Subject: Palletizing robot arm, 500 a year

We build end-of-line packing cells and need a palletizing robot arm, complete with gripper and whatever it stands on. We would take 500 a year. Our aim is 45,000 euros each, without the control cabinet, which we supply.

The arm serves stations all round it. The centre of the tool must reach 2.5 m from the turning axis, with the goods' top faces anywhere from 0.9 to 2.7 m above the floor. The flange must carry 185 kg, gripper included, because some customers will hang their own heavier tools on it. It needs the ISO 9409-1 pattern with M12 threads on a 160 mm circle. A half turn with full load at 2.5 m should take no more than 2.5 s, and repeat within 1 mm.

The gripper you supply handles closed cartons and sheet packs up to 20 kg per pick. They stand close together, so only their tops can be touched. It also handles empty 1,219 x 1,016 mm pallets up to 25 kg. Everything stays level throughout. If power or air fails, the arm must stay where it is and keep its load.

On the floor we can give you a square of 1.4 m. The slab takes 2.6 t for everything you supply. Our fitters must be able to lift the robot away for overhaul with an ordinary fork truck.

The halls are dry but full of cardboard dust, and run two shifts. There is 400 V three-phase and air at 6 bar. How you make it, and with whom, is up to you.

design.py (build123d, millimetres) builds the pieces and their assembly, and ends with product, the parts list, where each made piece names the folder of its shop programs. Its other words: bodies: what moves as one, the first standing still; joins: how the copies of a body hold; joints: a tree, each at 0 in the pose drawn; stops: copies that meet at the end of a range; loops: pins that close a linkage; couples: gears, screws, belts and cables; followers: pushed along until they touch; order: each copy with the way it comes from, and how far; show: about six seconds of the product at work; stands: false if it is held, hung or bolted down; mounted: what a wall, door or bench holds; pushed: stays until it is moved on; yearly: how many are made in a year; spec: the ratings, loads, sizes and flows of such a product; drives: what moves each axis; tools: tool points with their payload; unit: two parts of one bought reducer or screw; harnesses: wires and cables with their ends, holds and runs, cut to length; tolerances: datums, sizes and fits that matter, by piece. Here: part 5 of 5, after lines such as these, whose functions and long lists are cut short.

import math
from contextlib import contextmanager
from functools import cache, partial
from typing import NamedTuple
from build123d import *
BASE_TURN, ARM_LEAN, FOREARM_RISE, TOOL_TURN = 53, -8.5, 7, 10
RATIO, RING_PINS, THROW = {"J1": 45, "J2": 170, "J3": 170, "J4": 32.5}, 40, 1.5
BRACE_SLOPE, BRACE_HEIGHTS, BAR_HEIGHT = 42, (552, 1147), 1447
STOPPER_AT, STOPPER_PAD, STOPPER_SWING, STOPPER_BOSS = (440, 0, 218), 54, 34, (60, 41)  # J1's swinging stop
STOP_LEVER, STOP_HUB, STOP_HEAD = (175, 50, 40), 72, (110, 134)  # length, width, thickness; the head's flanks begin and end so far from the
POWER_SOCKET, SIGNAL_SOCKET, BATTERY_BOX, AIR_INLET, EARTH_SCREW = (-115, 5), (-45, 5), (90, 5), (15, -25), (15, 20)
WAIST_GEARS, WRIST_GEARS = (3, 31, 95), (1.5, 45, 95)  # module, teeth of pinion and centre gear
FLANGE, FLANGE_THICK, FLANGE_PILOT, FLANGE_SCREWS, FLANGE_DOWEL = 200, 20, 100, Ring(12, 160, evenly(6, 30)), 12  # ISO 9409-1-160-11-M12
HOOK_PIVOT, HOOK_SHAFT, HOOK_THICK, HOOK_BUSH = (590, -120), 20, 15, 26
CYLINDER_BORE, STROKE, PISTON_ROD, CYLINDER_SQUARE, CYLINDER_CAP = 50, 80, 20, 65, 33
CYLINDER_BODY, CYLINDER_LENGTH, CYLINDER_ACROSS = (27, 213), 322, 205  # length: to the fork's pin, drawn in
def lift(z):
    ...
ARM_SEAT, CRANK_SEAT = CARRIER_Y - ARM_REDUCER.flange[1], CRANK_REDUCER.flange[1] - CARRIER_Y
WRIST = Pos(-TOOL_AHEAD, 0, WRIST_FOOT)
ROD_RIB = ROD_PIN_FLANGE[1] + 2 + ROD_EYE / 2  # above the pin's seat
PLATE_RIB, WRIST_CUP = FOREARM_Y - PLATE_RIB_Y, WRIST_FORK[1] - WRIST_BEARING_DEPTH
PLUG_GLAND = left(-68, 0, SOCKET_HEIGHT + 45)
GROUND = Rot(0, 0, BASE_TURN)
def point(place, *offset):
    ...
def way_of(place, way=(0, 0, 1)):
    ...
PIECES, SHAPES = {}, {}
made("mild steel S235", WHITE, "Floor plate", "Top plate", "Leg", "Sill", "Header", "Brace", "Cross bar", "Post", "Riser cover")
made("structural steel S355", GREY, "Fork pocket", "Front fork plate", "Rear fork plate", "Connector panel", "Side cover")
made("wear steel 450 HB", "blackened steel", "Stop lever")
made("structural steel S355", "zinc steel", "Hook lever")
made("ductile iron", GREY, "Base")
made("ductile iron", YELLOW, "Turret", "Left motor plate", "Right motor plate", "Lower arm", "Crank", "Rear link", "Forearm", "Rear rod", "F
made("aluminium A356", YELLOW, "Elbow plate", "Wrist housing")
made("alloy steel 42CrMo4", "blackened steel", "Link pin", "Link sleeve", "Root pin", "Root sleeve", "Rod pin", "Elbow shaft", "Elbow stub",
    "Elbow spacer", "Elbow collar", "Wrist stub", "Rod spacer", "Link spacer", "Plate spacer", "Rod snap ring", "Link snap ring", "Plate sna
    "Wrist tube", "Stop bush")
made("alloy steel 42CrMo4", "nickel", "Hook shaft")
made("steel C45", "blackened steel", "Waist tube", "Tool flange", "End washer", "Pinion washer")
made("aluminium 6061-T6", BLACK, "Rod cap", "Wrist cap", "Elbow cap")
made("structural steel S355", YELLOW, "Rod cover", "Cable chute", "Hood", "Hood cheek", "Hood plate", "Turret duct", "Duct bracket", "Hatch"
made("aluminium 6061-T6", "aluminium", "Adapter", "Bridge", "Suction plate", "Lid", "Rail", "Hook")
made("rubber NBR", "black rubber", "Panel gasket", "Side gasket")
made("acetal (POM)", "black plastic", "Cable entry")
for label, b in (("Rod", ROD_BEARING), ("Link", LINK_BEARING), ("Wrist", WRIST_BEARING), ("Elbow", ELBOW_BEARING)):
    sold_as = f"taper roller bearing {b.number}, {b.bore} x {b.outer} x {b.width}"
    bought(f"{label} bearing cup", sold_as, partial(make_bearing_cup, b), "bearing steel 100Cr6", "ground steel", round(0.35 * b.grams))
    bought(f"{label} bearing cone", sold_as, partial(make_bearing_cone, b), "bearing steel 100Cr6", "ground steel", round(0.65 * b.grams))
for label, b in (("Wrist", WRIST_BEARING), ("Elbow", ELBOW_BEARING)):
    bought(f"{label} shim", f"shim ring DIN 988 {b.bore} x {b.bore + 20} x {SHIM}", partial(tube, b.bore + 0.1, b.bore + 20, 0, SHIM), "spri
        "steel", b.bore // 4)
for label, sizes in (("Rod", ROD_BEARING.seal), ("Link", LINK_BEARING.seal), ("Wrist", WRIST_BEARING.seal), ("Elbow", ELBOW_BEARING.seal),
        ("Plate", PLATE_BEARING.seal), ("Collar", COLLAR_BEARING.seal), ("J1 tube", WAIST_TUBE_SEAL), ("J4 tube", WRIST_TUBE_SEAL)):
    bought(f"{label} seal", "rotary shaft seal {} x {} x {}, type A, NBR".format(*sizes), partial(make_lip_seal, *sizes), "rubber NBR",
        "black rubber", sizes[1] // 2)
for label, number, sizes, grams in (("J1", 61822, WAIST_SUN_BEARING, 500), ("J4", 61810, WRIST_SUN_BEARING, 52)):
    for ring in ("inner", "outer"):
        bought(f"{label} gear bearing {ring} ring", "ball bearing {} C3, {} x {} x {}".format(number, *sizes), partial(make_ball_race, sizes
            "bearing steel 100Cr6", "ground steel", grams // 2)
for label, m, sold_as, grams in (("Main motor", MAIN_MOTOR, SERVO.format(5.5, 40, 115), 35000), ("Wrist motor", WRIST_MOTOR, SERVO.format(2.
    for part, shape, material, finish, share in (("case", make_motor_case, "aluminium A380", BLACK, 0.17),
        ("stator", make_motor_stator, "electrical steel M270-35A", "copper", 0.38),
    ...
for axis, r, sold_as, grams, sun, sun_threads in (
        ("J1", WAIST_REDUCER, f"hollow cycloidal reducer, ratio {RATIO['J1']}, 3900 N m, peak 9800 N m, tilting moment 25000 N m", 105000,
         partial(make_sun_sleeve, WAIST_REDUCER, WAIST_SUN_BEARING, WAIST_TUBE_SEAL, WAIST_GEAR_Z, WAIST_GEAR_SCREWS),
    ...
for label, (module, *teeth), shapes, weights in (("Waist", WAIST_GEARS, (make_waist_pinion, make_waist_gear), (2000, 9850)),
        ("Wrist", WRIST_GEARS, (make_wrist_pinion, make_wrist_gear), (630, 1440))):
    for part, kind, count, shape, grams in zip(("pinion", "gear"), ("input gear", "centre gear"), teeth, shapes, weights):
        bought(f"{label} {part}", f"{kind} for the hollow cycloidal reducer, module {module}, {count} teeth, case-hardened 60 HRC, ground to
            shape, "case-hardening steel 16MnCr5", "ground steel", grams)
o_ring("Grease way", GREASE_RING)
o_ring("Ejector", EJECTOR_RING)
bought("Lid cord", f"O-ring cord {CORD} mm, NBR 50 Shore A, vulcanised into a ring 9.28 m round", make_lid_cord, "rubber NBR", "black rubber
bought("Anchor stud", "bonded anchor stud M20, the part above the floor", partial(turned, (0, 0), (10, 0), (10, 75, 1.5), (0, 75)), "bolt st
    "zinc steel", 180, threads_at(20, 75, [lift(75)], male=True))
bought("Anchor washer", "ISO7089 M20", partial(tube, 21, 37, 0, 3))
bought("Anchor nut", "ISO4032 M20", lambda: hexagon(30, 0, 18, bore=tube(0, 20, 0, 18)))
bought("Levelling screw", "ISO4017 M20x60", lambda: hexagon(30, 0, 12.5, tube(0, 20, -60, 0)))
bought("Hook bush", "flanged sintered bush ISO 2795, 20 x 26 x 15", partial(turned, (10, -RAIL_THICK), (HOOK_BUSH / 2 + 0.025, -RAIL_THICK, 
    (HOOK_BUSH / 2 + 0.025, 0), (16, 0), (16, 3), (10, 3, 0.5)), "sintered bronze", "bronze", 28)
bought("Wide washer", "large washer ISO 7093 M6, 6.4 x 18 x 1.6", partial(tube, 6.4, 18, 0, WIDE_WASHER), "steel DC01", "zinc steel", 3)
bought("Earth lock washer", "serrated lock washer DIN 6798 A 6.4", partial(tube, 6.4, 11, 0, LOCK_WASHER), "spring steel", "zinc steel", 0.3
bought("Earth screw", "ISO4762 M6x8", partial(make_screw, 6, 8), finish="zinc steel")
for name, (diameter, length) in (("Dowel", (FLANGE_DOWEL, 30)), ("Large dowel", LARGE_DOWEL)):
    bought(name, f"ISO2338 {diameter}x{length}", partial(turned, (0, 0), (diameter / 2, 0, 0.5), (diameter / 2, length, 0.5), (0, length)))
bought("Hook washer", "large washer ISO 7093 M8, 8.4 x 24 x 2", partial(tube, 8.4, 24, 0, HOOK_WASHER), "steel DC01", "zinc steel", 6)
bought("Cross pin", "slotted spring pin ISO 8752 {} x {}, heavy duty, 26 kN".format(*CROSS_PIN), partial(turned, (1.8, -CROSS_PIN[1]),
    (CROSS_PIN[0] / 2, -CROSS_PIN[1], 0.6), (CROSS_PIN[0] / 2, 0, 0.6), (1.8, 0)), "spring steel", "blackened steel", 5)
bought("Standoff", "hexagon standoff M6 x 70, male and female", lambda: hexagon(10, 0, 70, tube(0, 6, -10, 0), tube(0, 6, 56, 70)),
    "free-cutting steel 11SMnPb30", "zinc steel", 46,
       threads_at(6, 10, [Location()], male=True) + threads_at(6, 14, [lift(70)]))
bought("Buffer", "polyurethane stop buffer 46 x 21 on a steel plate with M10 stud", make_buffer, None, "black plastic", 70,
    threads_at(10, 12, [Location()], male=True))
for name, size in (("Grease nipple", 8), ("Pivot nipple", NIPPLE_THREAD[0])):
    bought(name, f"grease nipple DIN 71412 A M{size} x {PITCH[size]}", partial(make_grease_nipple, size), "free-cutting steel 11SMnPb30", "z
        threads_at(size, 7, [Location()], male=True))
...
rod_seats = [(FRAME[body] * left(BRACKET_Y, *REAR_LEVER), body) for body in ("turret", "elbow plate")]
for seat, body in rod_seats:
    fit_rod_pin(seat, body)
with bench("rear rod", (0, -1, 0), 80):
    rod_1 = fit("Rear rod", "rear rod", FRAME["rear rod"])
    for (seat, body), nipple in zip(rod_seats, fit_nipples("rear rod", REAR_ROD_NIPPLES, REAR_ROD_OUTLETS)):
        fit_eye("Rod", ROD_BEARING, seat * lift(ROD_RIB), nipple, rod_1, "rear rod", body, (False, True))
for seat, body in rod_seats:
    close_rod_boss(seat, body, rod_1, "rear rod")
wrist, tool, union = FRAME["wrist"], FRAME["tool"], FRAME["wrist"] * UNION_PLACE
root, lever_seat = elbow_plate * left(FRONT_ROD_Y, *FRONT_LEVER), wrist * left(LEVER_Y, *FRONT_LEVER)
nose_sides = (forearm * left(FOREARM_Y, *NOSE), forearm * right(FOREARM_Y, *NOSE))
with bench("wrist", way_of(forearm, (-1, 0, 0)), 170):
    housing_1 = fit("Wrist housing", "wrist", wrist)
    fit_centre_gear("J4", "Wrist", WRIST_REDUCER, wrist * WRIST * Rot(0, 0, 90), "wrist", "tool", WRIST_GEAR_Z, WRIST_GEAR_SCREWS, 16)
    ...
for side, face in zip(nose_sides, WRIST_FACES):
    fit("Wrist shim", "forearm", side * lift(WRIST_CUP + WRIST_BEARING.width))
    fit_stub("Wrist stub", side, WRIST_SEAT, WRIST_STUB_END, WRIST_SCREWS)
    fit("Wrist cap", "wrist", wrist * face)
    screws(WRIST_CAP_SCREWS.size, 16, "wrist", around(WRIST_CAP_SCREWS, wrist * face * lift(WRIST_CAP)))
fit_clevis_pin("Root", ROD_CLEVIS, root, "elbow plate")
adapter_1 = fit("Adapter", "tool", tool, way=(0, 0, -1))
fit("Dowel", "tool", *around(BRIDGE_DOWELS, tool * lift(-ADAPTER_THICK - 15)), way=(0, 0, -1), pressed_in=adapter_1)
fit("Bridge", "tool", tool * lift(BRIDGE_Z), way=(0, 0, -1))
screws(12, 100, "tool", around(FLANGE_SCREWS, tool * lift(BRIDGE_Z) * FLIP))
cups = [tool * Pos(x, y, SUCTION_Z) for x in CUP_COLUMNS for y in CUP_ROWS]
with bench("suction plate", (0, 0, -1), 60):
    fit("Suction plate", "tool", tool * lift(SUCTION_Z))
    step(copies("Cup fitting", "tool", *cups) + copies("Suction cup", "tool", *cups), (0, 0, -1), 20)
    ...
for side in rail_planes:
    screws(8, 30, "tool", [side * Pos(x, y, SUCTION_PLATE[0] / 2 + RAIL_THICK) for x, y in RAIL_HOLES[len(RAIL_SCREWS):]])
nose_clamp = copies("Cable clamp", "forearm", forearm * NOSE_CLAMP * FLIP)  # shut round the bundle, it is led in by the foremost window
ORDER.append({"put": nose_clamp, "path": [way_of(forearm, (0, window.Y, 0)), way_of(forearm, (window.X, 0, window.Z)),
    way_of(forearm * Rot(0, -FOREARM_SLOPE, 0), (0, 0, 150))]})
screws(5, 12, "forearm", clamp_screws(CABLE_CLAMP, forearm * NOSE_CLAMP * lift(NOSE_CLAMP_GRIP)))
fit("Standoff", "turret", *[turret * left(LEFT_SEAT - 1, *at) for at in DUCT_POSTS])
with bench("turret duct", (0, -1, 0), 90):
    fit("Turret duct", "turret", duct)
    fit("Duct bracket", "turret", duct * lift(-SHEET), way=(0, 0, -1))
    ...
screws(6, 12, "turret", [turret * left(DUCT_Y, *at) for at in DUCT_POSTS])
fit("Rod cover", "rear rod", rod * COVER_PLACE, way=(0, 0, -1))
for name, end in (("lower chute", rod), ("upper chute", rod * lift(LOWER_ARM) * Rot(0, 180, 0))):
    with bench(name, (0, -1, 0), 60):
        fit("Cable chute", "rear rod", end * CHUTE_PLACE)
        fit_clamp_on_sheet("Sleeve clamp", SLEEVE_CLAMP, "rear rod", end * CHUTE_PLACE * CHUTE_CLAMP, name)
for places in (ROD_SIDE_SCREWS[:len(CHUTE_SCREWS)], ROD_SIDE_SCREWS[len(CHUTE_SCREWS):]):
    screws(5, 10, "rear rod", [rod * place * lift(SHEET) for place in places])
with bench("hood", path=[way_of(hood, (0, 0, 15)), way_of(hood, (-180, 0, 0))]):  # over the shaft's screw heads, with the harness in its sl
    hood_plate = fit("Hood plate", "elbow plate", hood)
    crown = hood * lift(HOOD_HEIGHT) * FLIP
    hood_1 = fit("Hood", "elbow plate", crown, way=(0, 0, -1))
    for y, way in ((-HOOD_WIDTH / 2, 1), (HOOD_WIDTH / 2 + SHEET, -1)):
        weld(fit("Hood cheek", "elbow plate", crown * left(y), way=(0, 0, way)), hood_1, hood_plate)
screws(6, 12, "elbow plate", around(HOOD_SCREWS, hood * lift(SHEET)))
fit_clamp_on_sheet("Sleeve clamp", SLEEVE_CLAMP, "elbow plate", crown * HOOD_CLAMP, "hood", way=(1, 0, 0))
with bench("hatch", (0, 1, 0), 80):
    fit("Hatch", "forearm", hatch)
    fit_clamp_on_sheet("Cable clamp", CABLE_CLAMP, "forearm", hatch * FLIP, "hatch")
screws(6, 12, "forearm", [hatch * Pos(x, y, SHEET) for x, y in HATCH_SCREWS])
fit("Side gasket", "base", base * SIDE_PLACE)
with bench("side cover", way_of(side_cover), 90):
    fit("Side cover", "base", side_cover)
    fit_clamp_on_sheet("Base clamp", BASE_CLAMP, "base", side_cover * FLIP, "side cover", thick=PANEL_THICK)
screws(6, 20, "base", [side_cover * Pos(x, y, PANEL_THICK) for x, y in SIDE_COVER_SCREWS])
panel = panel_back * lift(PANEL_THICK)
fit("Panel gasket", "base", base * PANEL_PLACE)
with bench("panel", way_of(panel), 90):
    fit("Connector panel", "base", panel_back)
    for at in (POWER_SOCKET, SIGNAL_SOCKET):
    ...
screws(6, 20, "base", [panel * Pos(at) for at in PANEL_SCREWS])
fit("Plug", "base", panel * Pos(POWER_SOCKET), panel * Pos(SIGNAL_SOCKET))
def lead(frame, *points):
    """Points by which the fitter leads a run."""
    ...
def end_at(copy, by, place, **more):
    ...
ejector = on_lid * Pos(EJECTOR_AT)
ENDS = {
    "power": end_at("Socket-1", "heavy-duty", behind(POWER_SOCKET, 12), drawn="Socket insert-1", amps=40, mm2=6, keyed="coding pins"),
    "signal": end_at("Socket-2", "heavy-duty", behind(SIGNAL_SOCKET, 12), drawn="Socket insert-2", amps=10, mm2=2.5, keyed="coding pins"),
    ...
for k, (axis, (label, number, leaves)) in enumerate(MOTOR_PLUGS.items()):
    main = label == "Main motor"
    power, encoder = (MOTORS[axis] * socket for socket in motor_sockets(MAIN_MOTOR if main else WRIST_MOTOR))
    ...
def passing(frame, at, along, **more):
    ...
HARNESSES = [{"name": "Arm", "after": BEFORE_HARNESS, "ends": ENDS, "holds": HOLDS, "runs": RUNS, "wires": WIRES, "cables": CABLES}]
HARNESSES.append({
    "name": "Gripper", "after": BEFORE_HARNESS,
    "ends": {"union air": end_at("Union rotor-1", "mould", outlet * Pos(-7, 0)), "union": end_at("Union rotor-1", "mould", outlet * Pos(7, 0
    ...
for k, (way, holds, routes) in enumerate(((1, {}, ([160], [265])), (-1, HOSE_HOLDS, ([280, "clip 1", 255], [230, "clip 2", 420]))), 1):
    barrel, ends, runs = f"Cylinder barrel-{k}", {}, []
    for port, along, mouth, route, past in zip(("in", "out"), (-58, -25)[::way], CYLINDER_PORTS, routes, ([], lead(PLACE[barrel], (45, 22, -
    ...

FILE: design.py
# The two cables to the cabinet, down the back of the riser and away along the floor
for k, (name, at, across, amps, y, length) in enumerate((("Motor cable", POWER_SOCKET, 24, 20, -12, 475),
        ("Signal cable", SIGNAL_SOCKET, 16, 0.5, 10, 325)), 1):
    HARNESSES.append({
        "name": name,
        "ends": {"plug": end_at(f"Socket-{k}", "heavy-duty", panel * Pos(at) * PLUG_GLAND, drawn=f"Plug-{k}",
        amps=ENDS["power" if k == 1 else "signal"]["amps"], keyed="coding pins"),
                 "cabinet": {"by": "open", "at": point(GROUND, 950, 60 + y, across / 2 + 1), "out": way_of(GROUND, (-1, 0, 0))}},
        "holds": {"bar": passing(on_floor, (corner + 41 + across / 2, y, BAR_HEIGHT + 40), (0, 0, 1), tie="Post-1")},
        "runs": [["plug", length, "bar", 2000, *lead(on_floor, (375, y, 900), (385, y, 250), (600, 45 + y, 25)), "cabinet"]],
        "cables": [{"kind": "ready-made robot connection cable", "d": across, "from": "plug", "to": "cabinet", "amps": amps}]})


def placed(piece):
    shape = SHAPES[piece]()
    return [place * shape for name, place in PLACE.items() if name.rpartition("-")[0] == piece]


if __name__ == "__main__":
    assembly = Compound(children=[
        *placed("Floor plate"),  # Floor plate
        *placed("Leg"),  # Leg
        *placed("Sill"),  # Sill
        *placed("Brace"),  # Brace
        *placed("Cross bar"),  # Cross bar
        *placed("Header"),  # Header
        *placed("Post"),  # Post
        *placed("Top plate"),  # Top plate
        *placed("Large dowel"),  # Large dowel
        *placed("Levelling screw"),  # Levelling screw
        *placed("Anchor stud"),  # Anchor stud
        *placed("Anchor washer"),  # Anchor washer
        *placed("Anchor nut"),  # Anchor nut
        *placed("Base"),  # Base
        *placed("J1 reducer case"),  # J1 reducer case
        *placed("J1 reducer bearing"),  # J1 reducer bearing
        *placed("J1 reducer seal"),  # J1 reducer seal
        *placed("J1 reducer carrier"),  # J1 reducer carrier
        *placed("J1 reducer disc"),  # J1 reducer disc
        *placed("J1 reducer eccentric"),  # J1 reducer eccentric
        *placed("J1 case O-ring"),  # J1 case O-ring
        *placed("J1 carrier O-ring"),  # J1 carrier O-ring
        *placed("Waist tube"),  # Waist tube
        *placed("J1 reducer input gear"),  # J1 reducer input gear
        *placed("Waist gear"),  # Waist gear
        *placed("J1 gear bearing inner ring"),  # J1 gear bearing inner ring
        *placed("J1 gear bearing outer ring"),  # J1 gear bearing outer ring
        *placed("Turret"),  # Turret
        *placed("Stop dog"),  # Stop dog
        *placed("Stop lever"),  # Stop lever
        *placed("Stop bush"),  # Stop bush
        *placed("Earth lock washer"),  # Earth lock washer
        *placed("Earth screw"),  # Earth screw
        *placed("Front fork plate"),  # Front fork plate
        *placed("Fork pocket"),  # Fork pocket
        *placed("Rear fork plate"),  # Rear fork plate
        *placed("Riser cover"),  # Riser cover
        *placed("J1 tube seal"),  # J1 tube seal
        *placed("Cable entry"),  # Cable entry
        *placed("Wide washer"),  # Wide washer
        *placed("Trunk clamp"),  # Trunk clamp
        *placed("Branch clamp"),  # Branch clamp
        *placed("Saddle clamp"),  # Saddle clamp
        *placed("Grease nipple"),  # Grease nipple
        *placed("Grease plug"),  # Grease plug
        *placed("Buffer"),  # Buffer
        *placed("Main motor case"),  # Main motor case
        *placed("Main motor stator"),  # Main motor stator
        *placed("Main motor brake"),  # Main motor brake
        *placed("Main motor encoder"),  # Main motor encoder
        *placed("Main motor cap"),  # Main motor cap
        *placed("Main motor seal"),  # Main motor seal
        *placed("Main motor screw"),  # Main motor screw
        *placed("Main motor bearing"),  # Main motor bearing
        *placed("Main motor rotor"),  # Main motor rotor
        *placed("Main motor O-ring"),  # Main motor O-ring
        *placed("Main motor key"),  # Main motor key
        *placed("Waist pinion"),  # Waist pinion
        *placed("End washer"),  # End washer
        *placed("Crank"),  # Crank
        *placed("J3 reducer case"),  # J3 reducer case
        *placed("J3 reducer bearing"),  # J3 reducer bearing
        *placed("J3 reducer seal"),  # J3 reducer seal
        *placed("J3 reducer carrier"),  # J3 reducer carrier
        *placed("J3 reducer disc"),  # J3 reducer disc
        *placed("J3 reducer eccentric"),  # J3 reducer eccentric
        *placed("J3 case O-ring"),  # J3 case O-ring
        *placed("J3 carrier O-ring"),  # J3 carrier O-ring
        *placed("Grease way O-ring"),  # Grease way O-ring
        *placed("Lower arm"),  # Lower arm
        *placed("J2 reducer case"),  # J2 reducer case
        *placed("J2 reducer bearing"),  # J2 reducer bearing
        *placed("J2 reducer seal"),  # J2 reducer seal
        *placed("J2 reducer carrier"),  # J2 reducer carrier
        *placed("J2 reducer disc"),  # J2 reducer disc
        *placed("J2 reducer eccentric"),  # J2 reducer eccentric
        *placed("J2 case O-ring"),  # J2 case O-ring
        *placed("J2 carrier O-ring"),  # J2 carrier O-ring
        *placed("Relief valve"),  # Relief valve
        *placed("Pivot nipple"),  # Pivot nipple
        *placed("Collar seal"),  # Collar seal
        *placed("Elbow collar"),  # Elbow collar
        *placed("Elbow bearing cup"),  # Elbow bearing cup
        *placed("Elbow bearing cone"),  # Elbow bearing cone
        *placed("Elbow seal"),  # Elbow seal
        *placed("Right motor plate"),  # Right motor plate
        *placed("J2 reducer input gear"),  # J2 reducer input gear
        *placed("Left motor plate"),  # Left motor plate
        *placed("J3 reducer input gear"),  # J3 reducer input gear
        *placed("Forearm"),  # Forearm
        *placed("Plate seal"),  # Plate seal
        *placed("Elbow spacer"),  # Elbow spacer
        *placed("Elbow plate"),  # Elbow plate
        *placed("Plate snap ring"),  # Plate snap ring
        *placed("Plate spacer"),  # Plate spacer
        *placed("Elbow shaft"),  # Elbow shaft
        *placed("Elbow shim"),  # Elbow shim
        *placed("Elbow stub"),  # Elbow stub
        *placed("Elbow cap"),  # Elbow cap
        *placed("Rear link"),  # Rear link
        *placed("Link snap ring"),  # Link snap ring
        *placed("Link bearing cup"),  # Link bearing cup
        *placed("Link bearing cone"),  # Link bearing cone
        *placed("Link seal"),  # Link seal
        *placed("Link spacer"),  # Link spacer
        *placed("Link pin"),  # Link pin
        *placed("Link sleeve"),  # Link sleeve
        *placed("Rod pin"),  # Rod pin
        *placed("Rear rod"),  # Rear rod
        *placed("Rod snap ring"),  # Rod snap ring
        *placed("Rod bearing cup"),  # Rod bearing cup
        *placed("Rod bearing cone"),  # Rod bearing cone
        *placed("Rod spacer"),  # Rod spacer
        *placed("Rod seal"),  # Rod seal
        *placed("Rod cap"),  # Rod cap
        *placed("Wrist housing"),  # Wrist housing
        *placed("J4 reducer input gear"),  # J4 reducer input gear
        *placed("Wrist gear"),  # Wrist gear
        *placed("J4 gear bearing inner ring"),  # J4 gear bearing inner ring
        *placed("J4 gear bearing outer ring"),  # J4 gear bearing outer ring
        *placed("J4 reducer case"),  # J4 reducer case
        *placed("J4 reducer bearing"),  # J4 reducer bearing
        *placed("J4 reducer seal"),  # J4 reducer seal
        *placed("J4 reducer carrier"),  # J4 reducer carrier
        *placed("J4 reducer disc"),  # J4 reducer disc
        *placed("J4 reducer eccentric"),  # J4 reducer eccentric
        *placed("J4 case O-ring"),  # J4 case O-ring
        *placed("J4 carrier O-ring"),  # J4 carrier O-ring
        *placed("Tool flange"),  # Tool flange
        *placed("Wrist tube"),  # Wrist tube
        *placed("Dowel"),  # Dowel
        *placed("J4 tube seal"),  # J4 tube seal
        *placed("Union stator"),  # Union stator
        *placed("Union rotor"),  # Union rotor
        *placed("Wrist motor case"),  # Wrist motor case
        *placed("Wrist motor stator"),  # Wrist motor stator
        *placed("Wrist motor brake"),  # Wrist motor brake
        *placed("Wrist motor encoder"),  # Wrist motor encoder
        *placed("Wrist motor cap"),  # Wrist motor cap
        *placed("Wrist motor seal"),  # Wrist motor seal
        *placed("Wrist motor screw"),  # Wrist motor screw
        *placed("Wrist motor bearing"),  # Wrist motor bearing
        *placed("Wrist motor rotor"),  # Wrist motor rotor
        *placed("Wrist motor O-ring"),  # Wrist motor O-ring
        *placed("Wrist motor key"),  # Wrist motor key
        *placed("Wrist pinion"),  # Wrist pinion
        *placed("Pinion washer"),  # Pinion washer
        *placed("Wrist seal"),  # Wrist seal
        *placed("Wrist bearing cup"),  # Wrist bearing cup
        *placed("Wrist bearing cone"),  # Wrist bearing cone
        *placed("Front rod"),  # Front rod
        *placed("Wrist shim"),  # Wrist shim
        *placed("Wrist stub"),  # Wrist stub
        *placed("Wrist cap"),  # Wrist cap
        *placed("Root pin"),  # Root pin
        *placed("Root sleeve"),  # Root sleeve
        *placed("Adapter"),  # Adapter
        *placed("Bridge"),  # Bridge
        *placed("Suction plate"),  # Suction plate
        *placed("Cup fitting"),  # Cup fitting
        *placed("Suction cup"),  # Suction cup
        *placed("Lid cord"),  # Lid cord
        *placed("Lid"),  # Lid
        *placed("Hose clip"),  # Hose clip
        *placed("Ejector O-ring"),  # Ejector O-ring
        *placed("Ejector"),  # Ejector
        *placed("Rail"),  # Rail
        *placed("Hook bush"),  # Hook bush
        *placed("Hook lever"),  # Hook lever
        *placed("Hook shaft"),  # Hook shaft
        *placed("Cross pin"),  # Cross pin
        *placed("Hook"),  # Hook
        *placed("Hook washer"),  # Hook washer
        *placed("Cylinder foot"),  # Cylinder foot
        *placed("Cylinder barrel"),  # Cylinder barrel
        *placed("Cylinder rod"),  # Cylinder rod
        *placed("Foot pin"),  # Foot pin
        *placed("Foot pin clip"),  # Foot pin clip
        *placed("Fork pin"),  # Fork pin
        *placed("Fork pin clip"),  # Fork pin clip
        *placed("Cable clamp"),  # Cable clamp
        *placed("Standoff"),  # Standoff
        *placed("Turret duct"),  # Turret duct
        *placed("Duct bracket"),  # Duct bracket
        *placed("Sleeve clamp"),  # Sleeve clamp
        *placed("Rod cover"),  # Rod cover
        *placed("Cable chute"),  # Cable chute
        *placed("Hood plate"),  # Hood plate
        *placed("Hood"),  # Hood
        *placed("Hood cheek"),  # Hood cheek
        *placed("Hatch"),  # Hatch
        *placed("Side gasket"),  # Side gasket
        *placed("Side cover"),  # Side cover
        *placed("Base clamp"),  # Base clamp
        *placed("Panel gasket"),  # Panel gasket
        *placed("Connector panel"),  # Connector panel
        *placed("Socket"),  # Socket
        *placed("Socket insert"),  # Socket insert
        *placed("Battery box"),  # Battery box
        *placed("Air inlet"),  # Air inlet
        *placed("Plug"),  # Plug
        *placed("Screw M4x10"),  # Screw M4x10
        *placed("Screw M5x10"),  # Screw M5x10
        *placed("Screw M5x12"),  # Screw M5x12
        *placed("Screw M5x16"),  # Screw M5x16
        *placed("Screw M5x20"),  # Screw M5x20
        *placed("Screw M5x60"),  # Screw M5x60
        *placed("Screw M6x12"),  # Screw M6x12
        *placed("Screw M6x16"),  # Screw M6x16
        *placed("Screw M6x20"),  # Screw M6x20
        *placed("Screw M6x25"),  # Screw M6x25
        *placed("Screw M8x20"),  # Screw M8x20
        *placed("Screw M8x25"),  # Screw M8x25
        *placed("Screw M8x30"),  # Screw M8x30
        *placed("Screw M8x50"),  # Screw M8x50
        *placed("Screw M10x25"),  # Screw M10x25
        *placed("Screw M10x30"),  # Screw M10x30
        *placed("Screw M10x50"),  # Screw M10x50
        *placed("Screw M10x110"),  # Screw M10x110
        *placed("Screw M10x130"),  # Screw M10x130
        *placed("Screw M10x180"),  # Screw M10x180
        *placed("Screw M12x30"),  # Screw M12x30
        *placed("Screw M12x35"),  # Screw M12x35
        *placed("Screw M12x40"),  # Screw M12x40
        *placed("Screw M12x90"),  # Screw M12x90
        *placed("Screw M12x100"),  # Screw M12x100
        *placed("Screw M16x50"),  # Screw M16x50
        *placed("Screw M16x60"),  # Screw M16x60
        *placed("Screw M16x110"),  # Screw M16x110
        *placed("Screw M20x75"),  # Screw M20x75
        *placed("Screw M20x100"),  # Screw M20x100
    ])


def hinge(name, on, moves, place, axis, limits=None, **more):
    return {"name": name, "type": "hinge", "on": on, "moves": moves, "at": point(place), "axis": list(axis),
        **({"range": list(limits)} if limits else {}), **more}


def pose(j1, j2, j3, j4):
    return {"J1": j1 + BASE_TURN, "J2": j2 - ARM_LEAN, "J3": j3 - FOREARM_RISE, "J4": j4 - TOOL_TURN}


UPRIGHT, FORWARD, RAISE = (0, 0, 1), (0, -1, 0), (0, 1, 0)
RANGE = {axis: (low, high) for (axis, low), high in zip(pose(-180, -44, -126, -360).items(), pose(180, 100, 10, 360).values())}
# J2 and J3 limit each other: the controller keeps the elbow between 22 and 166 degrees, short of the loop's dead points.
MIDDLE = pose(0, 64, -24, 0)
HOOK_JOINTS, HOOK_LOOPS, HOOK_RODS = [], [], [f"{end} hook rod" for end in HOOK_ENDS]
for k, (end, side) in enumerate(HOOK_ENDS.items(), 1):
    cylinder, across = PLACE[f"Cylinder barrel-{k}"], way_of(side, (0, 0, -1))
    HOOK_JOINTS += [hinge(f"{end} hooks", "tool", f"{end} hooks", side * Pos(HOOK_PIVOT), across),
                    hinge(f"{end} hook cylinder", "tool", f"{end} hook cylinder", cylinder, across),
                    {"name": f"{end} hook rod", "type": "slide", "on": f"{end} hook cylinder", "moves": f"{end} hook rod",
                     "at": point(cylinder, CYLINDER_BODY[1], 0, 0), "axis": way_of(cylinder, (1, 0, 0)), "range": [0, STROKE]}]
    HOOK_LOOPS.append({"between": [f"{end} hook rod", f"{end} hooks"], "at": point(cylinder, CYLINDER_LENGTH, 0, 0), "axis": across})

product = {
    "name": "Four-axis palletizing robot, 185 kg, on a riser, with suction gripper",
    "yearly": 500,
    "pieces": PIECES,
    "bodies": BODIES,
    "joins": JOINS,
    "joints": [
        hinge("J1", "base", "turret", waist, UPRIGHT, RANGE["J1"]),
        hinge("J2", "turret", "lower arm", turret * Pos(0, ARM_SEAT), FORWARD, RANGE["J2"], after={"J3": MIDDLE["J3"]}),
        hinge("J3", "turret", "crank", turret * Pos(0, CRANK_SEAT), RAISE, RANGE["J3"], after={"J2": MIDDLE["J2"]}),
        # The six passive pivots swing only as far as the loops take them; they are listed without a range
        hinge("elbow", "lower arm", "forearm", elbow_left, RAISE),
        hinge("crank pin", "crank", "rear link", link_ends[0][0], RAISE),
        hinge("rear rod foot", "turret", "rear rod", rod_seats[0][0] * lift(ROD_RIB), FORWARD),
        hinge("plate pivot", "forearm", "elbow plate", elbow_left * lift(PLATE_RIB), RAISE),
        hinge("front rod root", "elbow plate", "front rod", root, RAISE),
        hinge("wrist pivot", "forearm", "wrist", nose_sides[0], RAISE),
        hinge("J4", "wrist", "tool", tool, UPRIGHT, RANGE["J4"]),
        hinge("J1 centre gear", "turret", "J1 centre gear", waist, UPRIGHT),
        hinge("J4 centre gear", "wrist", "J4 centre gear", wrist * WRIST, UPRIGHT),
        *[hinge(f"{axis} rotor", "wrist" if axis == "J4" else "turret", f"{axis} rotor", place, way)
        for (axis, place), way in zip(MOTORS.items(), (UPRIGHT, FORWARD, RAISE, UPRIGHT))],
        *HOOK_JOINTS,
        hinge("J1 stop", "base", "J1 stop", stopper * lift(STOP_LEVER[2] / 2), UPRIGHT, (-STOPPER_SWING, STOPPER_SWING)),
    ],
    "followers": [{"joint": "J1 stop", "between": ["Stop lever-1", "Stop dog-1"], "pushed": True}],
    "stops": [*[{"joint": "J1 stop", "at": way * STOPPER_SWING, "between": ["Stop lever-1", "Base-1"]} for way in (-1, 1)],
              *[{"joint": rod, "at": at, "between": [f"Cylinder rod-{k}", f"Cylinder barrel-{k}"]} for k, rod in enumerate(HOOK_RODS, 1) for at in (0, STROKE)]],
    "loops": [
        {"between": ["rear link", "forearm"], "at": point(link_ends[1][0]), "axis": RAISE},
        {"between": ["rear rod", "elbow plate"], "at": point(rod_seats[1][0], 0, 0, ROD_RIB), "axis": RAISE},
        {"between": ["front rod", "wrist"], "at": point(lever_seat, 0, 0, ROD_RIB), "axis": RAISE},
        *HOOK_LOOPS,
    ],
    "couples": [
        *[{"follows": f"{axis} {part}", "drive": axis, "ratio": way * RATIO[axis],
        "between": [f"{axis} reducer input gear-1", f"{axis} reducer {output}-1"], "unit": True}
          for axis, part, output, way in (("J1", "centre gear", "carrier", -1), ("J2", "rotor", "case", -1), ("J3", "rotor", "case", -1),
          ("J4", "centre gear", "carrier", 1))],
        {"follows": "J1 rotor", "drive": "J1 centre gear", "ratio": -WAIST_GEARS[2] / WAIST_GEARS[1], "between": ["Waist pinion-1", "Waist gear-1"]},
        {"follows": "J4 rotor", "drive": "J4 centre gear", "ratio": -WRIST_GEARS[2] / WRIST_GEARS[1], "between": ["Wrist pinion-1", "Wrist gear-1"]},
    ],

    # Each rating is the lesser of the reducer's and of motor torque x ratio x 0.9.
    # At full reach, links and payload ask 6050 N m of J2 and 3130 of J3; the rest of the peak is for speeding up.
    "drives": [
        {"joint": "J1", "by": ["Main motor stator-1", "Main motor rotor-1"], "rated": 3900, "peak": 9800, "speed": 140, "brake": True},
        {"joint": "J2", "by": ["Main motor stator-2", "Main motor rotor-2"], "rated": 6100, "peak": 17000, "speed": 140, "brake": True},
        {"joint": "J3", "by": ["Main motor stator-3", "Main motor rotor-3"], "rated": 4900, "peak": 12200, "speed": 140, "brake": True},
        {"joint": "J4", "by": ["Wrist motor stator-1", "Wrist motor rotor-1"], "rated": 490, "peak": 1200, "speed": 305, "brake": True},
        # Less friction, a cylinder pulls 890 N and pushes 1060: it holds its hooks shut with 81 N m, where a 25 kg pallet asks 50 in a swing at
        # full speed at 2.5 m. Its check valves keep the air in if the supply drops.
        *[{"joint": rod, "by": [f"Cylinder barrel-{k}", f"Cylinder rod-{k}"], "rated": 890, "peak": 1060, "speed": 200} for k, rod in enumerate(HOOK_RODS, 1)],
    ],
    # The payload is the robot's, at its flange. This gripper weighs 64 kg; its 40 cups hold 1680 N, twice what 20 kg of sheets or cartons
    # ask in a swing at full speed at 2.5 m (friction 0.5), or 45 kg at half speed. An empty pallet lies on the hooks.
    "tools": [{"on": "Tool flange-1", "at": point(tool), "payload_kg": 185}],
    # Each of these pairs is screwed together while its dowel holes are drilled and reamed through both; it is then numbered and kept as a pair.
    "tolerances": {"together": [["Turret", "Right motor plate"], ["Turret", "Left motor plate"], ["Adapter", "Bridge"]]},
    "harnesses": HARNESSES,
    "order": ORDER,
    "show": [
        {"move": pose(-53, 50, -70, 0), "seconds": 1.3},
        {"move": {rod: STROKE for rod in HOOK_RODS}, "seconds": 0.6},
        {"move": pose(-53, 15, -25, 0), "seconds": 0.8},
        {"move": pose(90, 25, -20, 180), "seconds": 1.6},
        {"move": pose(90, 68, -55, 180), "seconds": 0.8},
        {"move": {rod: 0 for rod in HOOK_RODS}, "seconds": 0.6},
        {"move": {axis: 0 for axis in RANGE}, "seconds": 1.7},
    ],
    "stands": False,
    "mounted": ["Floor plate-1", *[name for name in PLACE if name.startswith("Anchor stud")]],
    "spec": {
        "grams": 2260000,
        "mates": [["Tool flange-1", f"PCD {FLANGE_SCREWS.circle}"]],
        # From one cup to the ejector. The pressure is that much below the air's, and the load shuts the other cups
        "flows": [{"of": "air", "bar": 0.6, "in": point(cups[0], 0, 0, -10), "out": point(ejector, 0, 0, 10), "bore": 3}],
    },
}
